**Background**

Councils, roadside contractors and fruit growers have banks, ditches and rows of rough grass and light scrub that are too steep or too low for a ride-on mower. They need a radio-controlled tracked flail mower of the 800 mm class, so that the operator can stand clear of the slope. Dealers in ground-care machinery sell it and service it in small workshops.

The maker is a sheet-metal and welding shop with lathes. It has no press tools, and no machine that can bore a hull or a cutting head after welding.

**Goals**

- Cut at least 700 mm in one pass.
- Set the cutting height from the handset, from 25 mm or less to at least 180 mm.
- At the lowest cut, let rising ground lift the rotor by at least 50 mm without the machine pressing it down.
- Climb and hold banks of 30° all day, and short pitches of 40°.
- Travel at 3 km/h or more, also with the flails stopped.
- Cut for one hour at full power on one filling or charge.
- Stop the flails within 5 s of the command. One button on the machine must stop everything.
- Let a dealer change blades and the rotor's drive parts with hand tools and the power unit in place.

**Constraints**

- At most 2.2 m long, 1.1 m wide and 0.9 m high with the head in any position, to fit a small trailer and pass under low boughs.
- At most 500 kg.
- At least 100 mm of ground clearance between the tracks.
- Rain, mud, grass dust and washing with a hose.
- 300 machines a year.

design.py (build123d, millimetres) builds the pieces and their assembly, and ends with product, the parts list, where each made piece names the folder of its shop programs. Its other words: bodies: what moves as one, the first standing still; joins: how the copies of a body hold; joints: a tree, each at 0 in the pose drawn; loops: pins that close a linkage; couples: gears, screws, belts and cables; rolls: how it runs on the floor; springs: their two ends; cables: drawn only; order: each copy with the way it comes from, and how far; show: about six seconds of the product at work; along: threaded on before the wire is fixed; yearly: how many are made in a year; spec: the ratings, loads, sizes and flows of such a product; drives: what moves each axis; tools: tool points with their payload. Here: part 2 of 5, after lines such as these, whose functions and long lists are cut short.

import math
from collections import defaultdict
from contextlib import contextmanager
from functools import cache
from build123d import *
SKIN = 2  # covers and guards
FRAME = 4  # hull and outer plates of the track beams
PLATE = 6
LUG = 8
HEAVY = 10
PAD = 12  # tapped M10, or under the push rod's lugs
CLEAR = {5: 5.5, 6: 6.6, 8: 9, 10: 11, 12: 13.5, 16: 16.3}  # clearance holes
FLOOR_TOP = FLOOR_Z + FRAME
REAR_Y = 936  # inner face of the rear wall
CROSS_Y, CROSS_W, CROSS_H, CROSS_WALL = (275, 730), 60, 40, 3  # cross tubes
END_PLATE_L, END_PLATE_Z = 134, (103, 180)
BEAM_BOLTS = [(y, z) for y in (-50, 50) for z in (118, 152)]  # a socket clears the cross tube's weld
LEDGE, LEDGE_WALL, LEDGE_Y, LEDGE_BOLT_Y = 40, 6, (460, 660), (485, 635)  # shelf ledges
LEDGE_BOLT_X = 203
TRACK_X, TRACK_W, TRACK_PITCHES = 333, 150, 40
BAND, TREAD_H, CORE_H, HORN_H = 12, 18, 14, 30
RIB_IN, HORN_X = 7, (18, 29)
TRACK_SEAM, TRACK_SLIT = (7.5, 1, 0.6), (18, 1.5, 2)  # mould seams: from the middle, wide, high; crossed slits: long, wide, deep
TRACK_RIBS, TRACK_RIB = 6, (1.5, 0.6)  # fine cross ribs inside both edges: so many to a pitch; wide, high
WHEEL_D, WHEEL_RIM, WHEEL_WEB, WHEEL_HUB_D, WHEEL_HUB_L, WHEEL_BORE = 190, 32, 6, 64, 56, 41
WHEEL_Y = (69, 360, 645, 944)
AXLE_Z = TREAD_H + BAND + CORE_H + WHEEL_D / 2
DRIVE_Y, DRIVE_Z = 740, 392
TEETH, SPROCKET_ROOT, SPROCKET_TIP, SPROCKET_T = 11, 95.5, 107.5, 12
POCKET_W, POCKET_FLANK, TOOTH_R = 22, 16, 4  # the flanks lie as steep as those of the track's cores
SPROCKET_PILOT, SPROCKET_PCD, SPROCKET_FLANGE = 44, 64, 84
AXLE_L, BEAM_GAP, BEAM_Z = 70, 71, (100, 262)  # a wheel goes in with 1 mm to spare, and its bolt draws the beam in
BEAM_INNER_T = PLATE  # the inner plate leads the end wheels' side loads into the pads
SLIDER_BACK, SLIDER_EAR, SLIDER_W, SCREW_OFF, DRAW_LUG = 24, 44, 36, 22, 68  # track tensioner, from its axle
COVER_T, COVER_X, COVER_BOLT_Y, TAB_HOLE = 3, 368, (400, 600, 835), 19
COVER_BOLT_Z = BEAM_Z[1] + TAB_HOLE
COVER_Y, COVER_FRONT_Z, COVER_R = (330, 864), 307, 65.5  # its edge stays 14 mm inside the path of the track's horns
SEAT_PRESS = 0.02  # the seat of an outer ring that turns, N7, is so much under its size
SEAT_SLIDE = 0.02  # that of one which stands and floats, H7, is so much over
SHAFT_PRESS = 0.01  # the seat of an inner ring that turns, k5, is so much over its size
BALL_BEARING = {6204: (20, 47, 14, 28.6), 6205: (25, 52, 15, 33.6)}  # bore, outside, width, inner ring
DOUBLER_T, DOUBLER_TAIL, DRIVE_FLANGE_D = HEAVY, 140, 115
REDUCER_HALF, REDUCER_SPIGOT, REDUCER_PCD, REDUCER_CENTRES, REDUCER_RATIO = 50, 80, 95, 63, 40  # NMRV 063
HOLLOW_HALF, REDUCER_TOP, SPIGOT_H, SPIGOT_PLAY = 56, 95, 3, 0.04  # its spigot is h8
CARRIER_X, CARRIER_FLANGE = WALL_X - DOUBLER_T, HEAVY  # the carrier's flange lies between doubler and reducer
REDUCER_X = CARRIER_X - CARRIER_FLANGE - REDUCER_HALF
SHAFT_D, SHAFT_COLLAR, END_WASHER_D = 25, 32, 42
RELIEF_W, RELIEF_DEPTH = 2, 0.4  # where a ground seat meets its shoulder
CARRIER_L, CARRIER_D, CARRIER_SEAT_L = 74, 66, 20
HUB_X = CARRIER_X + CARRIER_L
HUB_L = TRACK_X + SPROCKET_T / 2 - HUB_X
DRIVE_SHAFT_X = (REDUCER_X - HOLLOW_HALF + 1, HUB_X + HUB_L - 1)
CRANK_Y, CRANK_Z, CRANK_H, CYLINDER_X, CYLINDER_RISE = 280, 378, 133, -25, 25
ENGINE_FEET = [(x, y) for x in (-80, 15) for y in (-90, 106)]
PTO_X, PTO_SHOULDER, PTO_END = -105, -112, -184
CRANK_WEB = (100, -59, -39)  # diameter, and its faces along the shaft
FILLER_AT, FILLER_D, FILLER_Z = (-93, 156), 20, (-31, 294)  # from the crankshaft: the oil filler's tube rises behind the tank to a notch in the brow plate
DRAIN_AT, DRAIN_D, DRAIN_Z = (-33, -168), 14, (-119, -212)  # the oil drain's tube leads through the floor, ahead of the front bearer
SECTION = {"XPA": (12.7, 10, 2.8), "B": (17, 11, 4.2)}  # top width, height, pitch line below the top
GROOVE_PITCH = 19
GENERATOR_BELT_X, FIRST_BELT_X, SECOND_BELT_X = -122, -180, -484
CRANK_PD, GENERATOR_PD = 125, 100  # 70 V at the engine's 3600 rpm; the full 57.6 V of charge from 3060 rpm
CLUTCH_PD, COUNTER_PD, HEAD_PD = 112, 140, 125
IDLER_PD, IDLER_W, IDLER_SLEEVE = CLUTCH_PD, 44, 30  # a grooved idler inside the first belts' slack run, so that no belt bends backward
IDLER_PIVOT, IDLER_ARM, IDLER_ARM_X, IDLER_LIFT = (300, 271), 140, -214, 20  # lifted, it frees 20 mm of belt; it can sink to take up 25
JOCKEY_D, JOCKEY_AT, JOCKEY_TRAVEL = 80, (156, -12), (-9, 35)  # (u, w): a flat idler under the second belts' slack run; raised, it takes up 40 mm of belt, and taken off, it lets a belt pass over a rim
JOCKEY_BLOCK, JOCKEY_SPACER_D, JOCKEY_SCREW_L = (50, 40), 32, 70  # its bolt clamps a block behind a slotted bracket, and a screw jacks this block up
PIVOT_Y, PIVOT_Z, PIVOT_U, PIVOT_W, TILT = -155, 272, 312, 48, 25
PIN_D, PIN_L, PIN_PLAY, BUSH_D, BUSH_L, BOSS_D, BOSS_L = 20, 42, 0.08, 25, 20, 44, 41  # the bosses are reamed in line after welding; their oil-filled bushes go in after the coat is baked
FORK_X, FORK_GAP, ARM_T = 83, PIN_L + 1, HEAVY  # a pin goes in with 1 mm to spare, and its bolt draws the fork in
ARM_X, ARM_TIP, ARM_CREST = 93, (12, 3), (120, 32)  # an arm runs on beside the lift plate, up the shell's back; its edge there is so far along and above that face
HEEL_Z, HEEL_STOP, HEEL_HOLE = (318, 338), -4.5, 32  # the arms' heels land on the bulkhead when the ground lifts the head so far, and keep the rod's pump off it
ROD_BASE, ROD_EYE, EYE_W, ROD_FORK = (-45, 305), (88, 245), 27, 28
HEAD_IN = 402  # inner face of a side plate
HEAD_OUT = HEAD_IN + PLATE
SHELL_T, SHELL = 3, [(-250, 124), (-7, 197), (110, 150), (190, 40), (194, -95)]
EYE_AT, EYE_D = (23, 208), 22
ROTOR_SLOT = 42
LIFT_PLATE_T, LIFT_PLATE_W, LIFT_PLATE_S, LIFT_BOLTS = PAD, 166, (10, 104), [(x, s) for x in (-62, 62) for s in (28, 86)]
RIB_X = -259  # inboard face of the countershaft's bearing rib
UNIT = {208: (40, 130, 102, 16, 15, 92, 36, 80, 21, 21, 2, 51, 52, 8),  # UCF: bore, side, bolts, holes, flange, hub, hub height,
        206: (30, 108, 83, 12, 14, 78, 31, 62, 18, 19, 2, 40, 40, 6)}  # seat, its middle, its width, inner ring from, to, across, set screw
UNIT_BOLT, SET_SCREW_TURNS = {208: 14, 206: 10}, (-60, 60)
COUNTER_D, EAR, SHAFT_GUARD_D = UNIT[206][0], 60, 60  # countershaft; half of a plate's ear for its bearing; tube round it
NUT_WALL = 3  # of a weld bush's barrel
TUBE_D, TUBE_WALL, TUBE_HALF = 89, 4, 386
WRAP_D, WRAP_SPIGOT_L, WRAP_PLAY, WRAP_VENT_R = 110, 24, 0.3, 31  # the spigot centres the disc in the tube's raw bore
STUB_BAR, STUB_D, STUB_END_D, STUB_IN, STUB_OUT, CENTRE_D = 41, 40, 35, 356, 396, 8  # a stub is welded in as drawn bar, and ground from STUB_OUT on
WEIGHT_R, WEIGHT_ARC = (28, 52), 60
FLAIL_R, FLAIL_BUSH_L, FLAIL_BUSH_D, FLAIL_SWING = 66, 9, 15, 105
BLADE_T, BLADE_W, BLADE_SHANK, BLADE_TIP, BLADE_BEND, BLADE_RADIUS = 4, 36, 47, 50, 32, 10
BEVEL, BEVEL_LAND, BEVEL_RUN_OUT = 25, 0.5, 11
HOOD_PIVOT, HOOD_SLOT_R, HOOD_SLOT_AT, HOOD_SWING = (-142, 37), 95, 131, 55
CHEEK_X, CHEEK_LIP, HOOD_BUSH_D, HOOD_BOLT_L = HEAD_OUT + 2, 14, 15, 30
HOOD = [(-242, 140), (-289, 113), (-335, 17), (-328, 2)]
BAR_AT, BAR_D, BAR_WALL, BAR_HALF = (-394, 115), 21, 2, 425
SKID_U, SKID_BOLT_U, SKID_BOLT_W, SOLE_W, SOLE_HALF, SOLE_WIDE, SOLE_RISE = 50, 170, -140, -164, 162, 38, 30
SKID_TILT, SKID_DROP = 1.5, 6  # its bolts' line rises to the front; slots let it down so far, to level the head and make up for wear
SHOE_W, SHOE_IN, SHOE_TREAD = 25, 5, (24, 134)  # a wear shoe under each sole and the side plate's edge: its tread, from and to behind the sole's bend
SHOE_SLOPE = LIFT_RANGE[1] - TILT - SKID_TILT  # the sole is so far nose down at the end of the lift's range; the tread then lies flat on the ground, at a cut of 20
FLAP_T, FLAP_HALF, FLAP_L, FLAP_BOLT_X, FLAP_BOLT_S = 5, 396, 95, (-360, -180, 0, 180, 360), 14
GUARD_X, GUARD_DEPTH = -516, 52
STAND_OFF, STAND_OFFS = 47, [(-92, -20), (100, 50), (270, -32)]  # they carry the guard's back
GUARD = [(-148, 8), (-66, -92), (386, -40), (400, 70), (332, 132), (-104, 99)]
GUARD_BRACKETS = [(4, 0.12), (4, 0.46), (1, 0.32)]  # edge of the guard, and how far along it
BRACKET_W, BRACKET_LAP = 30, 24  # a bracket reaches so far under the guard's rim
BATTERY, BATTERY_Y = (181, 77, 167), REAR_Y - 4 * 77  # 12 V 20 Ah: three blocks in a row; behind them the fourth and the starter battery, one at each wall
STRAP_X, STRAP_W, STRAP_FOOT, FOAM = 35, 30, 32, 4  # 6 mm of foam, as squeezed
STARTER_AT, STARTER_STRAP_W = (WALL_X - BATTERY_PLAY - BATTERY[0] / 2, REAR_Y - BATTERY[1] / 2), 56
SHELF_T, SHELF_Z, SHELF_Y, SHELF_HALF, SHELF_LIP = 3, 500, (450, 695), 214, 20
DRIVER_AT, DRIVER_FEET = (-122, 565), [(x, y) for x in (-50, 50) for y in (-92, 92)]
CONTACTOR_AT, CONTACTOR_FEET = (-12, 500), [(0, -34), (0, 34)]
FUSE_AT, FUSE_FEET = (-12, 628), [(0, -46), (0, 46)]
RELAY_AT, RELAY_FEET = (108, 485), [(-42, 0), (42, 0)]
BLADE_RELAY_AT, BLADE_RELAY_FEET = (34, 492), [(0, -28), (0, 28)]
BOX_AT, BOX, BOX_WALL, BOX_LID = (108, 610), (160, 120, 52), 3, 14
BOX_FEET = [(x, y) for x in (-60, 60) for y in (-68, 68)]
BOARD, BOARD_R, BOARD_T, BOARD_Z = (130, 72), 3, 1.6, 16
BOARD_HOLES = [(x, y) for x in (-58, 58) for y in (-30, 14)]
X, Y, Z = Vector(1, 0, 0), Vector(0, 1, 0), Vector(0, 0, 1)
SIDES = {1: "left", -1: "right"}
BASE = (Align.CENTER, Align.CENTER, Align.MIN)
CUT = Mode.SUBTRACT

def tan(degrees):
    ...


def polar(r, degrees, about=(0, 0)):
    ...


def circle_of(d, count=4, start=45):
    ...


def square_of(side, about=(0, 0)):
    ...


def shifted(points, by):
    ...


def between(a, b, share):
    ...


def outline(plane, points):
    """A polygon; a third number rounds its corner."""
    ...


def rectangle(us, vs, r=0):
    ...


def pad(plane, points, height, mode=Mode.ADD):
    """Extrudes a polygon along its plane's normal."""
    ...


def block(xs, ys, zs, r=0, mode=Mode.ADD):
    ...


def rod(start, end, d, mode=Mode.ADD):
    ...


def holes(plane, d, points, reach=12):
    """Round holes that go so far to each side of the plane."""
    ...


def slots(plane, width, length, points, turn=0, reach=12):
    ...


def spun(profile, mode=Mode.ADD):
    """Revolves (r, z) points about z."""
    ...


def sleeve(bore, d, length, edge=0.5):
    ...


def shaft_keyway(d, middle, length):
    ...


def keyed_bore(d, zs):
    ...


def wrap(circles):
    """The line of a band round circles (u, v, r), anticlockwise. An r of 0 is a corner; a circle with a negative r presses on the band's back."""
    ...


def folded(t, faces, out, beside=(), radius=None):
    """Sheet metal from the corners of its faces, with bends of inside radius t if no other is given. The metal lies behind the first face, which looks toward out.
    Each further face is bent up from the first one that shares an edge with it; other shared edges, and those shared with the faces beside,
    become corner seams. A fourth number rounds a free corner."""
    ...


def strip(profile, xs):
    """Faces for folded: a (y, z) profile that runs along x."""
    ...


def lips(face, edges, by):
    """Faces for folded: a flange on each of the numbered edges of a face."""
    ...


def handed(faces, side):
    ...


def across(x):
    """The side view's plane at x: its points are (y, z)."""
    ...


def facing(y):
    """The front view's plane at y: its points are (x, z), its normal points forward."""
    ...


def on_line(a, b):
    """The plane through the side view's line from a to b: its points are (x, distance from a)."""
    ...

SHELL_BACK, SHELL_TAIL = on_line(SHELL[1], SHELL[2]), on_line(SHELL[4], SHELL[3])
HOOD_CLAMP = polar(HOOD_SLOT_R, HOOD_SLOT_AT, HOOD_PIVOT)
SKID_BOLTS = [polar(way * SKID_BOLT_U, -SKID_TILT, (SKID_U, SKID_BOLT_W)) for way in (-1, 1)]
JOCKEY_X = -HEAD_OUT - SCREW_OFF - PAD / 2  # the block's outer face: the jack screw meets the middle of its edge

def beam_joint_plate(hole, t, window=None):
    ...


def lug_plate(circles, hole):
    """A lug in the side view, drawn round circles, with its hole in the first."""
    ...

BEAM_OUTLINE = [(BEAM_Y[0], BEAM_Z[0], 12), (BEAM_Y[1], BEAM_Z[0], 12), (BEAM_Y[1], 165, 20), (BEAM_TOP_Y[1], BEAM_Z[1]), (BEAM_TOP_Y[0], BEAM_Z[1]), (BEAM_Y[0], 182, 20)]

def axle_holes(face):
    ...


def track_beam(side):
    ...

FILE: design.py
def make_track_beam_left():
    return track_beam(1)


def make_track_beam_right():
    return track_beam(-1)


def make_beam_inner_plate():
    with BuildPart() as plate:
        pad(Plane.YZ, BEAM_OUTLINE, BEAM_INNER_T)
        axle_holes(Plane.YZ)
        holes(Plane.YZ, CLEAR[12], [p for y in CROSS_Y for p in shifted(BEAM_BOLTS, (y, 0))])
        slots(Plane.YZ, 76, 190, [(sum(WHEEL_Y[1:3]) / 2, 181)])  # mud falls out here
    return plate.part


def make_beam_pad():
    return beam_joint_plate(10, PAD, rectangle((-34, 34), (END_PLATE_Z[0] + 14, END_PLATE_Z[1] - 14), 10))


def make_cover_tab():
    with BuildPart() as tab:
        pad(Plane.YZ, [(-16, 0), (16, 0), (16, 33, 8), (-16, 33, 8)], PLATE)
        holes(Plane.YZ, 6, [(0, TAB_HOLE)])
    return tab.part


def make_sprocket_cover():
    low = BEAM_Z[1] + 1
    with BuildPart() as cover:
        with BuildSketch(Plane.YZ):
            add(Face(wrap([(COVER_Y[0] + 3, low + 3, 3), (COVER_Y[1] - 3, low + 3, 3), (DRIVE_Y, DRIVE_Z, COVER_R), (COVER_Y[0] + 6, COVER_FRONT_Z - 4, 6)])))
        extrude(amount=COVER_T)
        holes(Plane.YZ, CLEAR[6], [(y, COVER_BOLT_Z) for y in COVER_BOLT_Y])
    return cover.part


def make_tension_slider():
    with BuildPart() as slider:
        add(folded(PLATE, strip([(-SLIDER_BACK, 0), (SLIDER_EAR, 0), (SLIDER_EAR, 33)], (-SLIDER_W / 2, SLIDER_W / 2)), -Z))
        holes(Plane.XY, CLEAR[12], [(0, 0)])
    return slider.part


def make_tension_lug():
    with BuildPart() as lug:
        pad(facing(HEAVY), [(-SLIDER_W / 2, 0), (SLIDER_W / 2, 0), (SLIDER_W / 2, 35, 6), (-SLIDER_W / 2, 35, 6)], HEAVY)
        holes(facing(0), 10, [(0, SCREW_OFF)])
    return lug.part


def wheel_section():
    """The side of the wheel that stays as cast, from rim to hub."""
    rim, hub, web = WHEEL_D / 2, WHEEL_HUB_D / 2, WHEEL_WEB / 2
    return [(rim - 6, WHEEL_RIM / 2), (rim - 8, web, 4), (hub + 3, web, 5), (hub, WHEEL_HUB_L / 2)]


def make_track_wheel():
    seat, width = BALL_BEARING[6204][1] - SEAT_PRESS, BALL_BEARING[6204][2]
    end, rim = WHEEL_HUB_L / 2, WHEEL_D / 2
    half = [(rim, WHEEL_RIM / 2 - 1), (rim - 1, WHEEL_RIM / 2), *wheel_section(), (seat / 2 + 0.8, end), (seat / 2, end - 0.8), (seat / 2, end - width), (WHEEL_BORE / 2, end - width)]
    with BuildPart() as wheel:
        spun(half + [(p[0], -p[1], *p[2:]) for p in half[::-1]])
    return wheel.part


def wheel_axle_profile():
    bore, _, width, _ = BALL_BEARING[6204]
    end, collar = AXLE_L / 2, WHEEL_HUB_L / 2 - width
    neck = bore / 2 - RELIEF_DEPTH
    half = [(13, collar), (neck, collar), (neck, collar + RELIEF_W), (bore / 2, collar + RELIEF_W), (bore / 2, end - 0.8), (bore / 2 - 0.8, end), (6.25, end)]
    return half + [(r, -z) for r, z in half[::-1]]


def make_wheel_axle():
    with BuildPart() as axle:
        spun(wheel_axle_profile())
    return axle.part


SLEEVES = {  # bore, outside, length
    "wheel spacer": (20.5, 27, (AXLE_L - WHEEL_HUB_L) / 2), "flail bush": (10.2, FLAIL_BUSH_D, FLAIL_BUSH_L), "pivot pin": (12.2, PIN_D - PIN_PLAY, PIN_L),
    "hood bush": (10.2, HOOD_BUSH_D, CHEEK_X + SKIN - HEAD_OUT + 0.5),
    "stand-off": (CLEAR[6], 16, STAND_OFF), "first idler spacer": (12.5, 28, FIRST_BELT_X - IDLER_SLEEVE / 2 - IDLER_ARM_X - LUG),
    "jockey spacer": (12.5, JOCKEY_SPACER_D, JOCKEY_X - PLATE - SECOND_BELT_X - IDLER_SLEEVE / 2)}


def turned_sleeve(which):
    with BuildPart() as part:
        spun(sleeve(*SLEEVES[which]))
    return part.part


def make_wheel_spacer():
    return turned_sleeve("wheel spacer")


def make_sprocket():
    root, deep = POCKET_W / 2, SPROCKET_TIP - SPROCKET_ROOT + 1
    mouth = root + deep * tan(POCKET_FLANK)
    with BuildPart() as sprocket:
        with BuildSketch() as teeth:
            Circle(SPROCKET_TIP)
            with PolarLocations(SPROCKET_ROOT, TEETH):
                Polygon((0, -root), (deep, -mouth), (deep, mouth), (0, root), align=None, mode=CUT)  # a pocket for one core of the track
            fillet([v for v in teeth.vertices() if math.hypot(v.X, v.Y) > SPROCKET_TIP - 1], TOOTH_R)
            with PolarLocations(65, 6):
                Circle(18, mode=CUT)
            Circle(SPROCKET_PILOT / 2 + 0.2, mode=CUT)
        extrude(amount=SPROCKET_T)
        holes(Plane.XY, CLEAR[8], circle_of(SPROCKET_PCD), SPROCKET_T)
    return sprocket.part


def sprocket_hub_profile():
    seat, pilot, flange = HUB_L - SPROCKET_T, SPROCKET_PILOT / 2, SPROCKET_FLANGE / 2
    return [(SHAFT_D / 2 + 0.5, 0), (16.5, 0), (16.5, 2), (pilot, 2), (pilot, seat - 12), (flange, seat - 12), (flange, seat), (pilot, seat),
            (pilot, HUB_L - 1), (pilot - 1, HUB_L), (SHAFT_D / 2, HUB_L), (SHAFT_D / 2, 0.5)]


def make_sprocket_hub():
    with BuildPart() as hub:
        spun(sprocket_hub_profile())
        keyed_bore(SHAFT_D, (0, HUB_L))
        holes(Plane.XY.offset(HUB_L - SPROCKET_T), 8, circle_of(SPROCKET_PCD))
    return hub.part


def bearing_carrier_profile():
    """The recess for the NMRV 063's spigot and the bearing's seat are bored in one chucking, so that all three bearings of the shaft are in line.
    The reducer locates the shaft; the seat has no shoulder, and the outer ring floats in it."""
    seat, recess, flange, tube = (BALL_BEARING[6205][1] + SEAT_SLIDE) / 2, REDUCER_SPIGOT / 2, DRIVE_FLANGE_D / 2, CARRIER_D / 2
    back, floor, free = -CARRIER_FLANGE, SPIGOT_H + 0.5 - CARRIER_FLANGE, BALL_BEARING[6205][1] / 2 + 0.5
    return [(flange, back), (flange, 0), (tube, 0), (tube, CARRIER_L - 1), (tube - 1, CARRIER_L), (seat + 0.8, CARRIER_L), (seat, CARRIER_L - 0.8),
            (seat, CARRIER_L - CARRIER_SEAT_L), (free, CARRIER_L - CARRIER_SEAT_L - 1), (free, floor), (recess, floor), (recess, back + 0.6), (recess + 0.6, back)]


def make_bearing_carrier():
    with BuildPart() as carrier:
        spun(bearing_carrier_profile())
        holes(Plane.XY, CLEAR[8], circle_of(REDUCER_PCD), CARRIER_FLANGE)
    return carrier.part


END_TAP = 24  # depth of the thread in a shaft's end
DRIVE_KEYS = [(REDUCER_X, 80), (HUB_X + 21, 36)]  # middle and length


def stepped(steps):
    """A shaft's profile from (diameter, from, to) steps, chamfered at both ends."""
    points = [(d / 2, z) for d, *ends in steps for z in ends]
    (r0, z0), (r1, z1) = points[0], points[-1]
    return [(0, z0), (r0 - 1, z0), (r0, z0 + 1), *points[1:-1], (r1, z1 - 1), (r1 - 1, z1), (0, z1)]


def end_thread(z, inward, d):
    rod((0, 0, z), (0, 0, z + inward * END_TAP), d, CUT)
    rod((0, 0, z), (0, 0, z + inward * (END_TAP + 5)), d * 0.85, CUT)


DRIVE_COLLAR = [x - DRIVE_SHAFT_X[0] for x in (REDUCER_X + HOLLOW_HALF, HUB_X - BALL_BEARING[6205][2])]


def make_drive_shaft():
    (start, end), (near, far), neck = DRIVE_SHAFT_X, DRIVE_COLLAR, SHAFT_D - 2 * RELIEF_DEPTH
    with BuildPart() as shaft:
        spun(stepped([(SHAFT_D, 0, near - RELIEF_W), (neck, near - RELIEF_W, near), (SHAFT_COLLAR, near, far), (neck, far, far + RELIEF_W), (SHAFT_D + SHAFT_PRESS, far + RELIEF_W, end - start)]))
        for middle, length in DRIVE_KEYS:
            shaft_keyway(SHAFT_D, middle - start, length)
        end_thread(0, 1, 10)
        end_thread(end - start, -1, 10)
    return shaft.part


def make_end_washer():
    with BuildPart() as washer:
        Cylinder(END_WASHER_D / 2, FRAME, align=BASE)
        holes(Plane.XY, CLEAR[10], [(0, 0)])
    return washer.part


def track_line(beyond):
    """The track's line so far outside the wheels' treads."""
    return wrap([(DRIVE_Y, DRIVE_Z, SPROCKET_ROOT + beyond), (WHEEL_Y[0], AXLE_Z, WHEEL_D / 2 + beyond), (WHEEL_Y[-1], AXLE_Z, WHEEL_D / 2 + beyond)])


def make_track():
    """Bought rubber track: two staggered rows of treads outside, a steel core with two guide horns at each pitch inside."""
    line, half = track_line(CORE_H + BAND / 2), TRACK_W / 2
    pitch, first = line.length / TRACK_PITCHES, line.position_at(0)
    start = (SPROCKET_ROOT + CORE_H + BAND / 2) * (2 * math.tau / TEETH - math.atan2(first.Y - DRIVE_Z, first.X - DRIVE_Y))
    spot = lambda k: (start + k * pitch) / line.length % 1
    at = lambda k: Plane(origin=line.position_at(spot(k)), x_dir=Z, z_dir=line.tangent_at(spot(k)).cross(Z)).location
    shape = [(10, -9), (20, -17), (33, -9), (50, -9), (61, -19), (half, -17), (half, 5), (66, 7), (57, 17), (43, 17), (34, 11), (22, 16), (10, 11)]
    with BuildPart() as tread:
        loft([outline(Plane.XY.offset(z), [(half - 1 - (half - u) * wide, v * long) for u, v in shape]) for z, wide, long in ((2, 1, 1), (BAND / 2 + TREAD_H, 0.92, 0.6))], ruled=True)
    with BuildPart() as core:
        pad(across(-HORN_X[0]), [(-13, -3), (13, -3), (8, 0.05 - BAND / 2 - CORE_H), (-8, 0.05 - BAND / 2 - CORE_H)], 2 * HORN_X[0])
        for x in (HORN_X[0], -HORN_X[1]):
            pad(across(x), [(-16, -3), (16, -3), (6, -BAND / 2 - HORN_H), (-6, -BAND / 2 - HORN_H)], HORN_X[1] - HORN_X[0])
    with BuildPart() as slits:
        with Locations((0, 0, BAND / 2)):
            for way in SIDES:
                Box(*TRACK_SLIT[:2], 2 * TRACK_SLIT[2], rotation=(0, 0, 45 * way))
    with BuildPart() as rib:
        wide, high = TRACK_RIB
        pad(across(HORN_X[1] + 4), [(-wide, high - BAND / 2), (wide, high - BAND / 2), (0, -high - BAND / 2)], half - HORN_X[1] - 6)
    with BuildPart() as track:
        with BuildSketch():
            add(Face(track_line(CORE_H + BAND)))
            add(Face(track_line(CORE_H)), mode=CUT)
        extrude(amount=half, both=True)
        add([at(k + 0.5) * slits.part for k in range(TRACK_PITCHES)], mode=CUT)
        with BuildSketch(Plane.XY.offset(TRACK_SEAM[0]), Plane.XY.offset(-TRACK_SEAM[0] - TRACK_SEAM[1])):
            add(Face(track_line(CORE_H + BAND + TRACK_SEAM[2])))
            add(Face(track_line(CORE_H + BAND - 1)), mode=CUT)
        extrude(amount=TRACK_SEAM[1])
        with BuildSketch(Plane.XY.offset(RIB_IN), Plane.XY.offset(-HORN_X[0] - 1)):  # the wheels roll on these ribs
            add(Face(track_line(CORE_H + 1)))
            add(Face(track_line(0)), mode=CUT)
        extrude(amount=HORN_X[0] + 1 - RIB_IN)
        other = tread.part.mirror(Plane.YZ)
        add([at(k + shift) * part for k in range(TRACK_PITCHES) for shift, part in ((0, core.part), (0.25, tread.part), (0.75, other))])
        add([at(k / TRACK_RIBS) * part for part in (rib.part, rib.part.mirror(Plane.YZ)) for k in range(TRACK_RIBS * TRACK_PITCHES)])
        split(bisect_by=Plane.XZ, keep=Keep.BOTTOM)
    return track.part


# ======== Head
def guard_bracket_planes():
    """Where each bracket meets the guard's rim: x across the machine, the normal away from the guard."""
    edges = [(GUARD[k], GUARD[(k + 1) % len(GUARD)], share) for k, share in GUARD_BRACKETS]
    return [on_line(between(b, a, share), a) for a, b, share in edges]


def side_plate(rear):
    pad(Plane.YZ, [(-251, 126, 2), (-262, 55, 60), (-254, -12, 80), (-208, -100, 60), (-112, -154, 30), (-ROTOR_SLOT / 2, -158), (-ROTOR_SLOT / 2, 0), (ROTOR_SLOT / 2, 0),
                   (ROTOR_SLOT / 2, -159), (262, -163, 20), *rear, (108, 158, 30), (56, 196, 20), (26, 256, 19), (-10, 199)], PLATE)
    holes(Plane.YZ, 56, [(0, 0)])
    holes(Plane.YZ, EYE_D, [EYE_AT])  # lifting eye
    holes(Plane.YZ, UNIT_BOLT[208] + 2 * NUT_WALL + 0.3, square_of(UNIT[208][2]))
    holes(Plane.YZ, CLEAR[10], SKID_BOLTS)
    holes(Plane.YZ, CLEAR[6], [(-190, -92), (-212, -38)])  # spare holes
    holes(Plane.YZ, 10 + 2 * NUT_WALL + 0.3, [HOOD_PIVOT, HOOD_CLAMP])


def make_side_plate_left():
    with BuildPart() as plate:
        side_plate([(308, -112, 20), (284, -10, 60), (262, 106, 8)])
        slots(Plane.YZ, CLEAR[10], 74, [(218, 16)], 97)
    return plate.part


def counter_seat():
    holes(Plane.YZ, COUNTER_D + 4, [(PIVOT_U, PIVOT_W)])
    holes(Plane.YZ, CLEAR[10], square_of(UNIT[206][2], (PIVOT_U, PIVOT_W)))


def make_side_plate_right():
    with BuildPart() as plate:
        side_plate([(308, -112, 20), (PIVOT_U - 10, -46, 20), (PIVOT_U + EAR, PIVOT_W - EAR, 18), (PIVOT_U + EAR, PIVOT_W + EAR, 18), (262, PIVOT_W + EAR + 2, 20)])  # bearing ear
        counter_seat()
        holes(Plane.YZ, 6, STAND_OFFS)
    return plate.part


def make_slot_plate():  # shuts the slot by which the rotor goes in; the skid's bolts hold it
    (front, high), (rear, low), stem, rim = *SKID_BOLTS, ROTOR_SLOT / 2 + 8, 12
    with BuildPart() as plate:
        pad(Plane.YZ, [(front - rim, high - rim, 11), (rear + rim, low - rim, 11), (rear + rim, low + rim, 11), (stem, SKID_BOLT_W + rim, 12), (stem, -28, 4), (-stem, -28, 4),
                       (-stem, SKID_BOLT_W + rim, 12), (front - rim, high + rim, 11)], SHELL_T)
        holes(Plane.YZ, CLEAR[10], SKID_BOLTS)
    return plate.part


def weld_bush_profile(d):
    """Its barrel fills a side plate's hole, so that a thread of full length stands out little toward the flails."""
    barrel = d / 2 + NUT_WALL
    return [(d / 2, d), (barrel - 0.5, d), (barrel, d - 0.5), (barrel, d - PLATE), (barrel + 3, d - PLATE), (barrel + 3, 1), (barrel + 2, 0), (d / 2, 0)]


def weld_bush(d):
    with BuildPart() as bush:
        spun(weld_bush_profile(d))
    return bush.part


def make_weld_bush_m10():
    return weld_bush(10)


def make_weld_bush_m14():
    return weld_bush(14)


def make_head_shell():
    with BuildPart() as shell:
        add(folded(SHELL_T, strip(SHELL, (-HEAD_IN, HEAD_IN)), Z))
        holes(SHELL_BACK, CLEAR[10], LIFT_BOLTS)
        holes(SHELL_TAIL, CLEAR[6], [(x, FLAP_BOLT_S) for x in FLAP_BOLT_X])
    return shell.part


RIB_ROOT = [between(SHELL[2], SHELL[3], 0.04), SHELL[3], between(SHELL[3], SHELL[4], 0.68)]


def on_back(along, above):
    return tuple(SHELL_BACK.from_local_coords((0, along, above)))[1:]


def from_hull(y, z, lift=0):
    """The (u, w) that lies at a place on the hull, at this angle of the lift."""
    return tuple(Vector(0, y - PIVOT_Y, z - PIVOT_Z).rotate(Axis.X, TILT - lift) + (0, PIVOT_U, PIVOT_W))[1:]


ARM_ROOT = [on_back(ARM_TIP[0], 0), SHELL[2], *RIB_ROOT[1:]]


def make_head_arm():
    heel = [(PIVOT_U + 118, PIVOT_W + 52, 30), *[(*from_hull(0, z, HEEL_STOP), 3) for z in HEEL_Z], (PIVOT_U + 18, PIVOT_W + 52, 40)]
    with BuildPart() as arm:
        pad(Plane.YZ, [*ARM_ROOT, (RIB_ROOT[2][0] + 14, RIB_ROOT[2][1]), (PIVOT_U + 38, PIVOT_W - 22, 28), *heel, (*on_back(*ARM_CREST), 60), on_back(*ARM_TIP)], ARM_T)
        holes(Plane.YZ, BOSS_D + 0.4, [(PIVOT_U, PIVOT_W)])
        holes(Plane.YZ, HEEL_HOLE, [from_hull(*ROD_BASE)])  # the push rod's bolt goes in through here
    return arm.part


def make_bearing_rib():
    with BuildPart() as rib:
        pad(Plane.YZ, [*RIB_ROOT, (RIB_ROOT[2][0] + 14, RIB_ROOT[2][1]), (PIVOT_U + EAR, PIVOT_W - EAR, 18), (PIVOT_U + EAR, PIVOT_W + EAR, 18), (RIB_ROOT[0][0] + 12, RIB_ROOT[0][1] + 9)], PLATE)
        counter_seat()
    return rib.part


def pivot_boss_profile():
    length, r = BOSS_L, BUSH_D / 2
    return [(r + 0.6, 0), *sleeve(BUSH_D, BOSS_D, length, 1)[1:-1], (r + 0.6, length), (r, length - 0.6), (r, 0.6)]


def make_pivot_boss():
    with BuildPart() as boss:
        spun(pivot_boss_profile())
    return boss.part


def make_pivot_pin():
    return turned_sleeve("pivot pin")


def make_lift_plate():
    with BuildPart() as plate:
        pad(Plane.XY, rectangle((-LIFT_PLATE_W / 2, LIFT_PLATE_W / 2), LIFT_PLATE_S, 4), LIFT_PLATE_T)
        holes(Plane.XY, CLEAR[10], LIFT_BOLTS)
    return plate.part


def make_nut_strip():
    with BuildPart() as plate:
        pad(Plane.XY, rectangle((-18, 18), (4, math.dist(*SHELL[1:3]) - 4), 4), HEAVY)  # from bend to bend of the shell
        holes(Plane.XY, 10, [(0, s) for _, s in LIFT_BOLTS[:2]])
    return plate.part


def make_lift_lug():
    foot = [tuple(SHELL_BACK.from_local_coords((0, s, LIFT_PLATE_T)))[1:] for s in (LIFT_PLATE_S[0] + 6, LIFT_PLATE_S[1] - 6)]
    with BuildPart() as lug:
        lug_plate([(*ROD_EYE, 23), (*foot[0], 0), (*foot[1], 0)], CLEAR[16])
    return lug.part


FLAP_OUTLINE = rectangle((-FLAP_HALF, FLAP_HALF), (2 * FLAP_BOLT_S - FLAP_L, 2 * FLAP_BOLT_S), 4)


def make_debris_flap():
    with BuildPart() as flap:
        pad(Plane.XY, FLAP_OUTLINE, FLAP_T)
        holes(Plane.XY, CLEAR[6], [(x, FLAP_BOLT_S) for x in FLAP_BOLT_X])
    return flap.part


def make_flap_strip():
    with BuildPart() as bar:
        block((-FLAP_HALF, FLAP_HALF), (0, 2 * FLAP_BOLT_S), (0, SHELL_T), 4)
        holes(Plane.XY, CLEAR[6], [(x, FLAP_BOLT_S) for x in FLAP_BOLT_X])
    return bar.part


def sole_line():
    """The sole's upper face from its front tip to its rear tip, about the skid's middle."""
    tip = polar(50, SOLE_RISE, (SOLE_HALF, SOLE_W + FRAME))
    return [(-tip[0], tip[1]), (-SOLE_HALF, SOLE_W + FRAME), (SOLE_HALF, SOLE_W + FRAME), tip]


def make_skid_plate():
    *_, bend, tip = sole_line()
    half = [(*bend, FRAME), tip, (SKID_BOLT_U + 12, SKID_BOLT_W + 28, 2), (SKID_BOLT_U - 18, SKID_BOLT_W + 14, 10)]
    with BuildPart() as plate:
        pad(Plane.YZ, half + [(-p[0], *p[1:]) for p in half[::-1]], FRAME)
        slots(Plane.YZ, CLEAR[10], CLEAR[10] + SKID_DROP, [(way * SKID_BOLT_U, SKID_BOLT_W + SKID_DROP / 2) for way in SIDES], 90)
    return plate.part


def make_skid_sole():
    front, start, end, rear = sole_line()
    toe = lambda root, tip: [(0, *root), (SOLE_WIDE, *root), (SOLE_WIDE - 8, *between(root, tip, 0.5)), (10, *tip), (0, *tip)]
    with BuildPart() as sole:
        add(folded(FRAME, [*strip([start, end], (0, SOLE_WIDE)), toe(start, front), toe(end, rear)], Z))
    return sole.part


def make_skid_shoe():  # both ends are alike, so that worn skids can change sides; the welds ramp its ends into the sole
    end, belly = ((SOLE_HALF - run, SOLE_W - run * tan(SHOE_SLOPE)) for run in SHOE_TREAD)
    half = [(*belly, 100), end, (end[0], SOLE_W)]
    with BuildPart() as shoe:
        pad(across(-SHOE_IN), half + [(-p[0], *p[1:]) for p in half[::-1]], SHOE_W)
    return shoe.part


def make_front_hood():
    with BuildPart() as hood:
        add(folded(SKIN, strip(HOOD, (-CHEEK_X, CHEEK_X)), Z))
    return hood.part


def hood_cheek(side):
    corners = [(-199, 147), (-382, 139), (-423, 134, 19), (-400, 92), (-343, 2), (-146, 6), (-138, 18), (-120, 20, 6), (-114, 46), (-109, 52)]
    cheek = [(CHEEK_X, *p) for p in corners]
    with BuildPart() as part:
        add(folded(SKIN, handed([cheek, *lips(cheek, [0, 3, 4, 9], X * CHEEK_LIP)], side), -side * X))
        face = across(side * CHEEK_X)
        holes(face, HOOD_BUSH_D + 0.4, [HOOD_PIVOT])
        holes(face, BAR_D + 0.4, [BAR_AT])
        with BuildSketch(face):
            with BuildLine() as line:
                CenterArc(HOOD_PIVOT, HOOD_SLOT_R, HOOD_SLOT_AT, HOOD_SWING)
            SlotArc(line.edge(), 10.4)
        extrude(amount=SKIN + 1, both=True, mode=CUT)
    return part.part


def make_hood_cheek_left():
    return hood_cheek(1)


def make_hood_cheek_right():
    return hood_cheek(-1)


def make_hood_bush():  # the pivot bolt seats on it
    return turned_sleeve("hood bush")


def round_tube(d, wall, half):
    with BuildPart() as tube:
        with BuildSketch(Plane.YZ):
            Circle(d / 2)
            Circle(d / 2 - wall, mode=CUT)
        extrude(amount=half, both=True)
    return tube.part


def make_hood_bar():
    return round_tube(BAR_D, BAR_WALL, BAR_HALF)


def make_belt_guard():
    face = [(0, *p) for p in GUARD]
    with BuildPart() as guard:
        add(folded(SKIN, [face, *lips(face, range(len(face)), X * GUARD_DEPTH)], -X))
        for plane in guard_bracket_planes():
            holes(plane, CLEAR[6], [(GUARD_DEPTH - BRACKET_LAP / 2, 0)], SKIN + 1)
    return guard.part


def jockey_slot(width, at):
    low, high = JOCKEY_TRAVEL
    slots(Plane.YZ, width, width + high - low, shifted([(0, (low + high) / 2)], at), 90)


def make_jockey_bracket():
    """A channel whose legs are welded to the side plate. Its origin is the idler's bolt, on the inner face of its web."""
    half, reach = JOCKEY_BLOCK[0] / 2 + PLATE + 1, JOCKEY_BLOCK[1] / 2
    web = [(0, *p) for p in rectangle((-half, half), (JOCKEY_TRAVEL[0] - reach, JOCKEY_TRAVEL[1] + reach))]
    with BuildPart() as bracket:
        add(folded(PLATE, [web, *lips(web, [1, 3], X * (-HEAD_OUT - JOCKEY_X))], X))
        jockey_slot(CLEAR[12], (0, 0))
    return bracket.part


def make_jockey_block():
    with BuildPart() as nut:
        pad(Plane.YZ, rectangle(*[(-side / 2, side / 2) for side in JOCKEY_BLOCK], 4), PAD)
        holes(Plane.YZ, 12, [(0, 0)], PAD)
    return nut.part


def make_jockey_spacer():
    return turned_sleeve("jockey spacer")


def make_guard_back():  # keeps fingers from the belts on the inner side
    with BuildPart() as back:
        with BuildSketch(Plane.YZ):
            Polygon(*GUARD, align=None)
            offset(amount=-10, kind=Kind.INTERSECTION)
        extrude(amount=SKIN)
        holes(Plane.YZ, 66, [(0, 0)])
        holes(Plane.YZ, 60, [(PIVOT_U, PIVOT_W)])
        jockey_slot(JOCKEY_SPACER_D + 4, JOCKEY_AT)
        holes(Plane.YZ, CLEAR[6], STAND_OFFS)
    return back.part


def make_stand_off():
    return turned_sleeve("stand-off")


def make_shaft_guard():
    return round_tube(SHAFT_GUARD_D, SKIN, SHAFT_GUARD_HALF)


SHAFT_GUARD_HALF = (RIB_X - PLATE + HEAD_IN) / 2
GUARD_BOLT_X = GUARD_X + GUARD_DEPTH - BRACKET_LAP / 2


def make_guard_bracket():
    """Its origin is its bolt."""
    root, tip, half = -HEAD_OUT - GUARD_BOLT_X, -BRACKET_LAP / 2, BRACKET_W / 2
    with BuildPart() as bracket:
        pad(Plane.XY, [(root, -half), (root, half), (tip, half, 6), (tip, -half, 6)], PLATE)
        holes(Plane.XY, 6, [(0, 0)])
    return bracket.part


def make_first_idler_spacer():
    return turned_sleeve("first idler spacer")


COUNTER_X = (FIRST_BELT_X + 11, SECOND_BELT_X - 13)  # inner and outer end
COUNTER_SEATS = (COUNTER_X[0] - 39, -HEAD_OUT - UNIT[206][11] - 1)  # the shoulders that the pulleys are clamped to, clear of the bearings
COUNTER_KEYS = [(COUNTER_X[0] - 19, 32), (COUNTER_X[1] + 21, 32)]


def countershaft_profile():
    near, far, end = (COUNTER_X[0] - x for x in (*COUNTER_SEATS, COUNTER_X[1]))
    return stepped([(SHAFT_D, 0, near), (COUNTER_D, near, far), (SHAFT_D, far, end)])

def make_countershaft():
    with BuildPart() as shaft:
        spun(countershaft_profile())
        for middle, length in COUNTER_KEYS:
            shaft_keyway(SHAFT_D, COUNTER_X[0] - middle, length)
        end_thread(0, 1, 10)
        end_thread(COUNTER_X[0] - COUNTER_X[1], -1, 10)
    return shaft.part


# ======== Rotor. It is welded and straightened; then its journals are ground between centres, true to the tube, and it is balanced in two planes to G16
def make_rotor_tube():
    return round_tube(TUBE_D, TUBE_WALL, TUBE_HALF)


def wrap_disc_profile():
    bore, spigot, end = STUB_BAR / 2, (TUBE_D - 2 * TUBE_WALL - WRAP_PLAY) / 2, WRAP_SPIGOT_L + PLATE
    return [(bore, 0), (spigot - 1, 0), (spigot, 1), (spigot, WRAP_SPIGOT_L), (WRAP_D / 2, WRAP_SPIGOT_L), (WRAP_D / 2, end - 0.5), (WRAP_D / 2 - 0.5, end), (bore + 1, end), (bore, end - 1)]


def make_wrap_disc():  # its stub is welded on both faces before it goes into the tube
    with BuildPart() as disc:
        spun(wrap_disc_profile())
        holes(Plane.XY, 6, circle_of(2 * WRAP_VENT_R, 2, 0), WRAP_SPIGOT_L + PLATE)  # vents
    return disc.part


def make_balance_weight():  # a pair on each disc cancels out as drawn; the balancer turns them together, for up to 2.5 kg mm, and welds them
    with BuildPart() as weight:
        revolve(outline(Plane.XZ, rectangle(WEIGHT_R, (0, FRAME))), Axis.Z, WEIGHT_ARC)
    return weight.part


JOURNAL_END = HEAD_OUT + UNIT[208][11] + 1  # beyond the bearing's inner ring: the pulley is clamped to this shoulder
STUB_KEY = ((JOURNAL_END - COUNTER_X[1]) / 2 + 1, 28)
STUB_SEATS = [(STUB_D, STUB_OUT - STUB_IN, JOURNAL_END - STUB_IN), (STUB_END_D, JOURNAL_END - STUB_IN, -COUNTER_X[1] - STUB_IN)]  # ground h6: diameter, shoulder, end


def stub_profile(seats):
    ground = [step for d, start, end in seats for step in ((d - 2 * RELIEF_DEPTH, start, start + RELIEF_W), (d, start + RELIEF_W, end))]
    return stepped([(STUB_BAR, 0, seats[0][1]), *ground])


def make_idle_stub():
    *profile, (_, end) = stub_profile(STUB_SEATS[:1])
    with BuildPart() as stub:
        spun([*profile, (CENTRE_D / 2, end), (0, end - CENTRE_D / 2 / tan(30))])  # with its centre hole
    return stub.part


def make_drive_stub():  # the mouth of its thread is its centre hole
    with BuildPart() as stub:
        spun(stub_profile(STUB_SEATS))
        shaft_keyway(STUB_END_D, STUB_KEY[0] - STUB_IN, STUB_KEY[1])
        end_thread(-COUNTER_X[1] - STUB_IN, -1, 10)
    return stub.part


def make_flail_lug():
    with BuildPart() as lug:
        with BuildSketch(Plane.YZ):
            add(Face(wrap([(0, -FLAIL_R, 16), (22, -36, 0), (-22, -36, 0)])))
            Circle(TUBE_D / 2, mode=CUT)  # saddle on the tube
        extrude(amount=PLATE)
        holes(Plane.YZ, 10.3, [(0, -FLAIL_R)])
    return lug.part


def make_flail_bush():
    return turned_sleeve("flail bush")


BLADE_EYE = on_line(polar(-BLADE_SHANK, BLADE_BEND, (0, BLADE_T)), (0, BLADE_T))


def make_flail_blade():
    """The tip lies flat; both its edges are bevelled, so that a worn blade can be turned round."""
    half, heel = BLADE_W / 2, polar(-BLADE_SHANK - 17, BLADE_BEND, (0, BLADE_T))
    shank = [(-half, 0, BLADE_T), (half, 0, BLADE_T), (half, *heel, 16), (-half, *heel, 16)]
    with BuildPart() as blade:
        add(folded(BLADE_T, [*strip([(0, BLADE_T), (BLADE_TIP, BLADE_T)], (-half, half)), shank], Z, radius=BLADE_RADIUS))
        holes(BLADE_EYE, FLAIL_BUSH_D + 0.5, [(0, 0)])
        for side in SIDES:
            edge = [(side * (half - run), BEVEL_LAND + run * tan(BEVEL)) for run in (-1, 10)]
            pad(facing(BLADE_TIP + 1), [*edge, (edge[0][0], edge[1][1])], BLADE_TIP + 1 + BEVEL_RUN_OUT, CUT)
    return blade.part


# ======== Holders of the electrics
def battery_strap_bolts():
    """(x, y) in the floor, then (x, z) in the rear wall."""
    return (STRAP_X, BATTERY_Y - FOAM - STRAP_FOOT + 11), (STRAP_X, FLOOR_TOP + BATTERY[2] + FOAM + STRAP_FOOT - 11)


def make_battery_strap():
    front, top = BATTERY_Y - FOAM, BATTERY[2] + FOAM
    profile = [(front - STRAP_FOOT, 0), (front, 0), (front, top), (REAR_Y, top), (REAR_Y, top + STRAP_FOOT)]
    with BuildPart() as strap:
        add(folded(SKIN, strip(profile, (-STRAP_W / 2, STRAP_W / 2)), -Z))
        holes(Plane.XY, CLEAR[6], [(0, battery_strap_bolts()[0][1])])
        holes(facing(REAR_Y), CLEAR[6], [(0, battery_strap_bolts()[1][1] - FLOOR_TOP)])
    return strap.part


def starter_strap_bolts(side):
    """(x, z) in the rear wall."""
    return [(side * STARTER_AT[0] + way * 15, FLOOR_TOP + BATTERY[2] + 22) for way in (-1, 1)]


def make_starter_strap():  # one on each rear battery, pressed down in its slots
    half, top = BATTERY[1] / 2, BATTERY[2]
    with BuildPart() as strap:
        add(folded(SKIN, strip([(-half, top - 30), (-half, top), (half, top), (half, top + 36)], (-STARTER_STRAP_W / 2, STARTER_STRAP_W / 2)), Y))
        slots(facing(half), CLEAR[6], 14, shifted(starter_strap_bolts(1), (-STARTER_AT[0], -FLOOR_TOP)), 90, SKIN + 1)
    return strap.part


SHELF_UNITS = [(DRIVER_AT, DRIVER_FEET), (CONTACTOR_AT, CONTACTOR_FEET), (FUSE_AT, FUSE_FEET), (RELAY_AT, RELAY_FEET), (BLADE_RELAY_AT, BLADE_RELAY_FEET), (BOX_AT, BOX_FEET)]


def make_shelf():  # its front and rear edges are folded down, so that it doesn't ring at the engine's speed
    top = [(*p, SHELF_T) for p in rectangle((-SHELF_HALF, SHELF_HALF), SHELF_Y)]
    with BuildPart() as shelf:
        add(folded(SHELF_T, [top, *lips(top, [0, 2], -Z * SHELF_LIP)], Z))
        holes(Plane.XY, CLEAR[6], [(side * LEDGE_BOLT_X, y) for side in SIDES for y in LEDGE_BOLT_Y])
        holes(Plane.XY, CLEAR[5], [p for at, feet in SHELF_UNITS for p in shifted(feet, at)])
    return shelf.part


def make_control_board():
    with BuildPart() as board:
        with BuildSketch():
            RectangleRounded(*BOARD, BOARD_R)
            with Locations(*BOARD_HOLES):
                Circle(1.6, mode=CUT)
        extrude(amount=BOARD_T)
    return board.part


# ======== Bought: engine, about its crankshaft's axis
CYLINDER = Plane(origin=(CYLINDER_X, 0, 0), x_dir=X, z_dir=(0, *polar(1, 180 - CYLINDER_RISE)))
PLUG_CAP = (12, -194, 184)
FILLER_ROOT, FILLER_KNEE = (-72, 112, -58), (*FILLER_AT, FILLER_Z[0])
FILLER_BOSS, DRAIN_BOSS = between(FILLER_ROOT, FILLER_KNEE, 0.72), (DRAIN_AT[0], -120, DRAIN_Z[0])


@cache
def make_engine_block():
    with BuildPart() as engine:
        pad(across(PTO_X + 14), rectangle((-122, 135), (-113, 105), 62), 151)  # crankcase
        pad(across(PTO_X + 4), rectangle((-104, 118), (-98, 92), 58), 10)  # its cover
        rod((PTO_X, 0, 0), (PTO_X + 4, 0, 0), 110)
        block((-100, 35), (-112, 128), (-CRANK_H, -105), 12)  # feet
        for y in (-20, 75):  # lugs for the tank
            block((-70, 40), (y, y + 22), (70, 142), 6)
        pad(CYLINDER.offset(90), rectangle((-50, 50), (-48, 48), 25), 160)
        for s in range(128, 206, 11):  # cooling fins
            pad(CYLINDER.offset(s), rectangle((-66, 66), (-62, 62), 20), 4)
        pad(CYLINDER.offset(212), rectangle((-62, 62), (-54, 54), 22), 38)  # head
        rod((-83, -205, 112), (-118, -205, 112), 44)  # exhaust port
        rod((33, -215, 112), (56, -215, 112), 40)  # inlet
        rod((-20, -186, 130), PLUG_CAP, 20)
        for root, boss, d in ((FILLER_ROOT, FILLER_BOSS, FILLER_D), (Vector(DRAIN_BOSS) + Y * 30, DRAIN_BOSS, DRAIN_D)):
            rod(root, boss, d + 6)
            rod(root, boss, d - 3, CUT)
        rod((PTO_X, 0, 0), (PTO_X - CRANK_WEB[2], 0, 0), 35.1, CUT)
        rod((PTO_X - CRANK_WEB[1] + 0.1, 0, 0), (PTO_X - CRANK_WEB[2] - 0.1, 0, 0), CRANK_WEB[0] + 4, CUT)
        for x, y in ENGINE_FEET:
            rod((x, y, -CRANK_H), (x, y, 26 - CRANK_H), 10, CUT)
    return engine.part


def bent_tube(d, radius, *points):
    with BuildLine() as path:
        FilletPolyline(*points, radius=radius)
    with BuildSketch(Plane(origin=points[0], z_dir=Vector(points[1]) - Vector(points[0]))) as section:
        Circle(d / 2)
        Circle(d / 2 - 1.5, mode=CUT)
    sweep(section.sketch, path=path.line)


def make_oil_filler():
    x, y = FILLER_AT
    with BuildPart() as filler:
        bent_tube(FILLER_D, 24, FILLER_BOSS, FILLER_KNEE, (x, y, FILLER_Z[1]))
        pad(Plane.XY.offset(128), [(x - 13, y + 13, 10), (x - 13, y - 13), (-64, 97), (-40, 97), (x + 13, y + 13, 10)], 3)  # stay to the tank's lug
        rod((x, y, 128), (x, y, 131), FILLER_D - 3, CUT)
    return filler.part


def make_dipstick():
    (x, y), top = FILLER_AT, FILLER_Z[1]
    with BuildPart() as stick:
        rod((x, y, top), (x, y, top + 10), FILLER_D + 6)
        rod((x, y, top - 14), (x, y, top), FILLER_D - 3)
        block((x - 12, x + 12), (y - 2.5, y + 2.5), (top + 10, top + 26), 2)
        block((x - 3, x + 3), (y - 0.5, y + 0.5), (FILLER_Z[0] + 20, top - 14))
    return stick.part


def make_oil_drain():  # with its cap
    with BuildPart() as drain:
        bent_tube(DRAIN_D, 28, DRAIN_BOSS, (*DRAIN_AT, DRAIN_Z[0]), (*DRAIN_AT, DRAIN_Z[1]))
        pad(Plane.XY.offset(DRAIN_Z[1]), shifted(circle_of(22, 6), DRAIN_AT), -14)
    return drain.part


def make_valve_cover():
    shape = [(-30, 50, 16), (30, 50, 16), (54, -14, 20), (30, -48, 16), (-30, -48, 16), (-54, -14, 20)]
    smaller = lambda k: [tuple(v * k for v in p) for p in shape]
    with BuildPart() as cover:
        pad(CYLINDER.offset(250), smaller(1.06), 3)
        loft([outline(CYLINDER.offset(s), smaller(k)) for s, k in ((253, 0.98), (272, 0.93), (277, 0.82))], ruled=True)
        with Locations(CYLINDER.offset(271)):
            Cone(14, 22, 6, align=BASE, mode=CUT)
            Cylinder(11, 3, align=BASE)
        pad(CYLINDER.offset(274), circle_of(13, 6), 7)  # centre bolt
    return cover.part


@cache
def make_fan_shroud():
    with BuildPart() as shroud:
        rod((60, 0, 0), (158, 0, 0), 262)
        fillet(shroud.edges().group_by(Axis.X)[-1], 22)
        pad(CYLINDER.offset(80), rectangle((85, 140), (-58, 58), 12), 105)  # duct to the fins
        with Locations(across(158)):
            Cone(96, 84, 40, align=BASE)  # recoil starter
            with PolarLocations(84, 18):
                Box(30, 7, 46, mode=CUT)
        block((95, 125), (115, 140), (35, 55))  # socket of the engine's loom
        rod((180, -55, 60), (180, -96, 104), 14)
        rod((180, -122, 82), (180, -72, 128), 18)  # starter grip
        block((122, 132), (-118, -102), (55, 153), 2)  # throttle lever
        block((122, 178), (-118, -102), (148, 153), 2)
    return shroud.part


def make_fuel_tank():
    with BuildPart() as tank:
        block((-110, 166), (-48, 142), (142, 300), 34)
        fillet(tank.edges().group_by(Axis.Z)[-1], 24)
        block((-114, 170), (-52, 146), (214, 218), 38)  # seam
        rod((20, 32, 298), (20, 32, 312), 52)
        with BuildSketch(Plane.XY.offset(310)):  # cap
            with Locations((20, 32)):
                Circle(38)
                with PolarLocations(44, 10):
                    Circle(9, mode=CUT)
        extrude(amount=20)
    return tank.part


def make_air_cleaner():
    rows = [(214, (18, 170), (-274, -82), 16), (290, (20, 168), (-272, -84), 16), (311, (32, 150), (-258, -94), 14)]
    with BuildPart() as cleaner:
        loft([outline(Plane.XY.offset(z), rectangle(xs, ys, r)) for z, xs, ys, r in rows], ruled=True)
        block((62, 166), (-270, -125), (150, 214), 18)  # lower case
        block((62, 167), (-150, -85), (184, 214), 14)
        for z in range(152, 174, 6):
            block((60, 168), (-272, -123), (z, z + 2), 20)
        block((122, 164), (-256, -180), (84, 150), 14)  # elbow to the carburettor
        rod((94, -177, 307), (94, -177, 311), 58, CUT)  # recess
        rod((94, -177, 307), (94, -177, 312), 24)
        rod((94, -177, 312), (94, -177, 324), 12)
        block((78, 110), (-179, -175), (315, 328))  # wing nut
        for y in (-240, -196):
            pad(across(164), shifted(circle_of(12, 6), (y, 108)), 6)  # nuts on the carburettor's studs
            rod((170, y, 108), (175, y, 108), 6)
    return cleaner.part


def make_carburettor():
    with BuildPart() as carburettor:
        rod((56, -215, 112), (122, -215, 112), 38)
        block((72, 108), (-244, -190), (92, 134), 6)
        rod((90, -217, 92), (90, -217, 54), 50)  # float bowl
        rod((84, -240, 120), (84, -262, 120), 12)
        block((76, 112), (-268, -244), (96, 104), 3)  # fuel tap
        block((58, 100), (-240, -205), (134, 149), 4)  # throttle servo
        block((98, 108), (-284, -240), (130, 134), 2)  # choke lever
        block((98, 108), (-284, -280), (134, 158))
    return carburettor.part


MUFFLER_X, MUFFLER_Y, MUFFLER_Z = (-168, -6), (-278, -62), (186, 304)


def make_muffler():
    with BuildPart() as muffler:
        block(MUFFLER_X, MUFFLER_Y, MUFFLER_Z, 20)
        fillet(muffler.edges().group_by(Axis.Z)[-1], 14)
        for x in range(-148, -20, 15):  # louvres of the heat shield
            block((x, x + 6), (MUFFLER_Y[0] - 1, MUFFLER_Y[0] + 34), (286, 305), mode=CUT)
        rod((-136, -205, 100), (-136, -205, 190), 36)  # down pipe
        block((-126, -118), (-232, -178), (92, 132), 2)
        rod((-150, -170, 240), (-184, -170, 240), 28)  # tail pipe
        rod((-160, -170, 240), (-184, -170, 240), 24, CUT)
        slots(facing(MUFFLER_Y[0]), 26, 66, [(-122, 252)], reach=2)
        for y in (-179, -99):  # sunk bolts of the heat shield
            rod((-132, y, MUFFLER_Z[1] - 4), (-132, y, MUFFLER_Z[1]), 36, CUT)
            pad(Plane.XY.offset(MUFFLER_Z[1] - 4), shifted(circle_of(12, 6), (-132, y)), 5)
        for x, z in ((-122, 252), (-85, 222)):
            rod((x, MUFFLER_Y[0] + 3, z), (x, MUFFLER_Y[0] - 4, z), 10)
    return muffler.part


def make_muffler_cage():
    outer, inner, front, rear, low, top, wire = -196, -22, -290, -62, 166, 312, 3
    with BuildPart() as cage:
        for z in range(low, top - 10, 15):
            end = inner if z > 230 else -62
            with BuildLine():
                FilletPolyline((outer, rear, z), (outer, front, z), (end, front, z), radius=10)
            with BuildSketch(facing(rear)):
                with Locations((outer, z)):
                    Circle(wire / 2)
            sweep()
        for y in (front + 20, -176, rear - 8):
            with BuildLine():
                FilletPolyline((outer + 2, y, low - 3), (outer + 2, y, top - 2), (inner, y, top - 2), radius=10)
            with BuildSketch(Plane.XY.offset(low - 3)):
                with Locations((outer + 2, y)):
                    Circle(wire / 2)
            sweep()
        for x in range(outer + 16, inner, 14):
            rod((x, front + 8, top), (x, rear, top), wire)
        for x in (-66, -172):
            rod((x, front + 2, low - 3), (x, front + 2, top - 22), wire)
        for x in (-66, -140):  # stays on the heat shield
            rod((x, front - 1, 271), (x, MUFFLER_Y[0], 271), 7)
    return cage.part


def make_starter_motor():
    with BuildPart() as starter:
        rod((-75, 167, 30), (55, 167, 30), 64)
        block((-20, 55), (135, 160), (5, 42))
        rod((-40, 160, 76), (40, 160, 76), 36)  # solenoid
        rod((40, 160, 76), (52, 160, 76), 8)
    return starter.part


CRANK_KEY = ((PTO_SHOULDER + PTO_END) / 2, 63)


def make_crankshaft():
    """Its take-off end and first web; z runs outward from the crankcase's face."""
    with BuildPart() as crank:
        spun(stepped([CRANK_WEB, (35, CRANK_WEB[2], PTO_X - PTO_SHOULDER), (SHAFT_D, PTO_X - PTO_SHOULDER, PTO_X - PTO_END)]))
        shaft_keyway(SHAFT_D, PTO_X - CRANK_KEY[0], CRANK_KEY[1])
        end_thread(PTO_X - PTO_END, -1, 10)
    return crank.part


# ======== Bought: belt drive
def rim_profile(pitch_d, section, grooves, zs):
    width, height, below = SECTION[section]
    top, floor = pitch_d / 2 + below, width / 2 - (height + 3) * tan(20)
    vees = [p for z in grooves for p in ((top, z - width / 2), (top - height - 3, z - floor), (top - height - 3, z + floor), (top, z + width / 2))]
    return [(top, zs[0]), *vees, (top, zs[1])]


def twin(middle):
    return middle - GROOVE_PITCH / 2, middle + GROOVE_PITCH / 2


def pulley(pitch_d, bore, middle, hub):
    """Two B grooves about middle; the hub runs from z = 0 to hub."""
    zs, inside, boss = (middle - 22, middle + 22), pitch_d / 2 - 16, bore / 2 + 12
    with BuildPart() as part:
        spun([(0, 0), (boss, 0), (boss, middle - 4), (inside, middle - 4), (inside, zs[0]), *rim_profile(pitch_d, "B", twin(middle), zs),
              (inside, zs[1]), (inside, middle + 4), (boss, middle + 4), (boss, hub), (0, hub)])
        keyed_bore(bore, (0, hub))
    return part.part


def make_counter_pulley():
    return pulley(COUNTER_PD, SHAFT_D, FIRST_BELT_X - COUNTER_SEATS[0], COUNTER_X[0] + 1 - COUNTER_SEATS[0])


def make_head_pulley():
    return pulley(HEAD_PD, SHAFT_D, COUNTER_SEATS[1] - SECOND_BELT_X, COUNTER_SEATS[1] - COUNTER_X[1] + 1)


def make_rotor_pulley():
    return pulley(HEAD_PD, STUB_END_D, -SECOND_BELT_X - JOURNAL_END, 1 - COUNTER_X[1] - JOURNAL_END)


SMALL_PULLEY_W = 2 * (PTO_SHOULDER - GENERATOR_BELT_X)


def small_pulley(pitch_d):
    with BuildPart() as part:
        spun([(0, 0), *rim_profile(pitch_d, "XPA", [SMALL_PULLEY_W / 2], (0, SMALL_PULLEY_W)), (0, SMALL_PULLEY_W)])
        keyed_bore(SHAFT_D, (0, SMALL_PULLEY_W))
    return part.part


def make_crank_pulley():
    return small_pulley(CRANK_PD)


def make_generator_pulley():
    return small_pulley(GENERATOR_PD)


CLUTCH_X = PTO_SHOULDER - SMALL_PULLEY_W
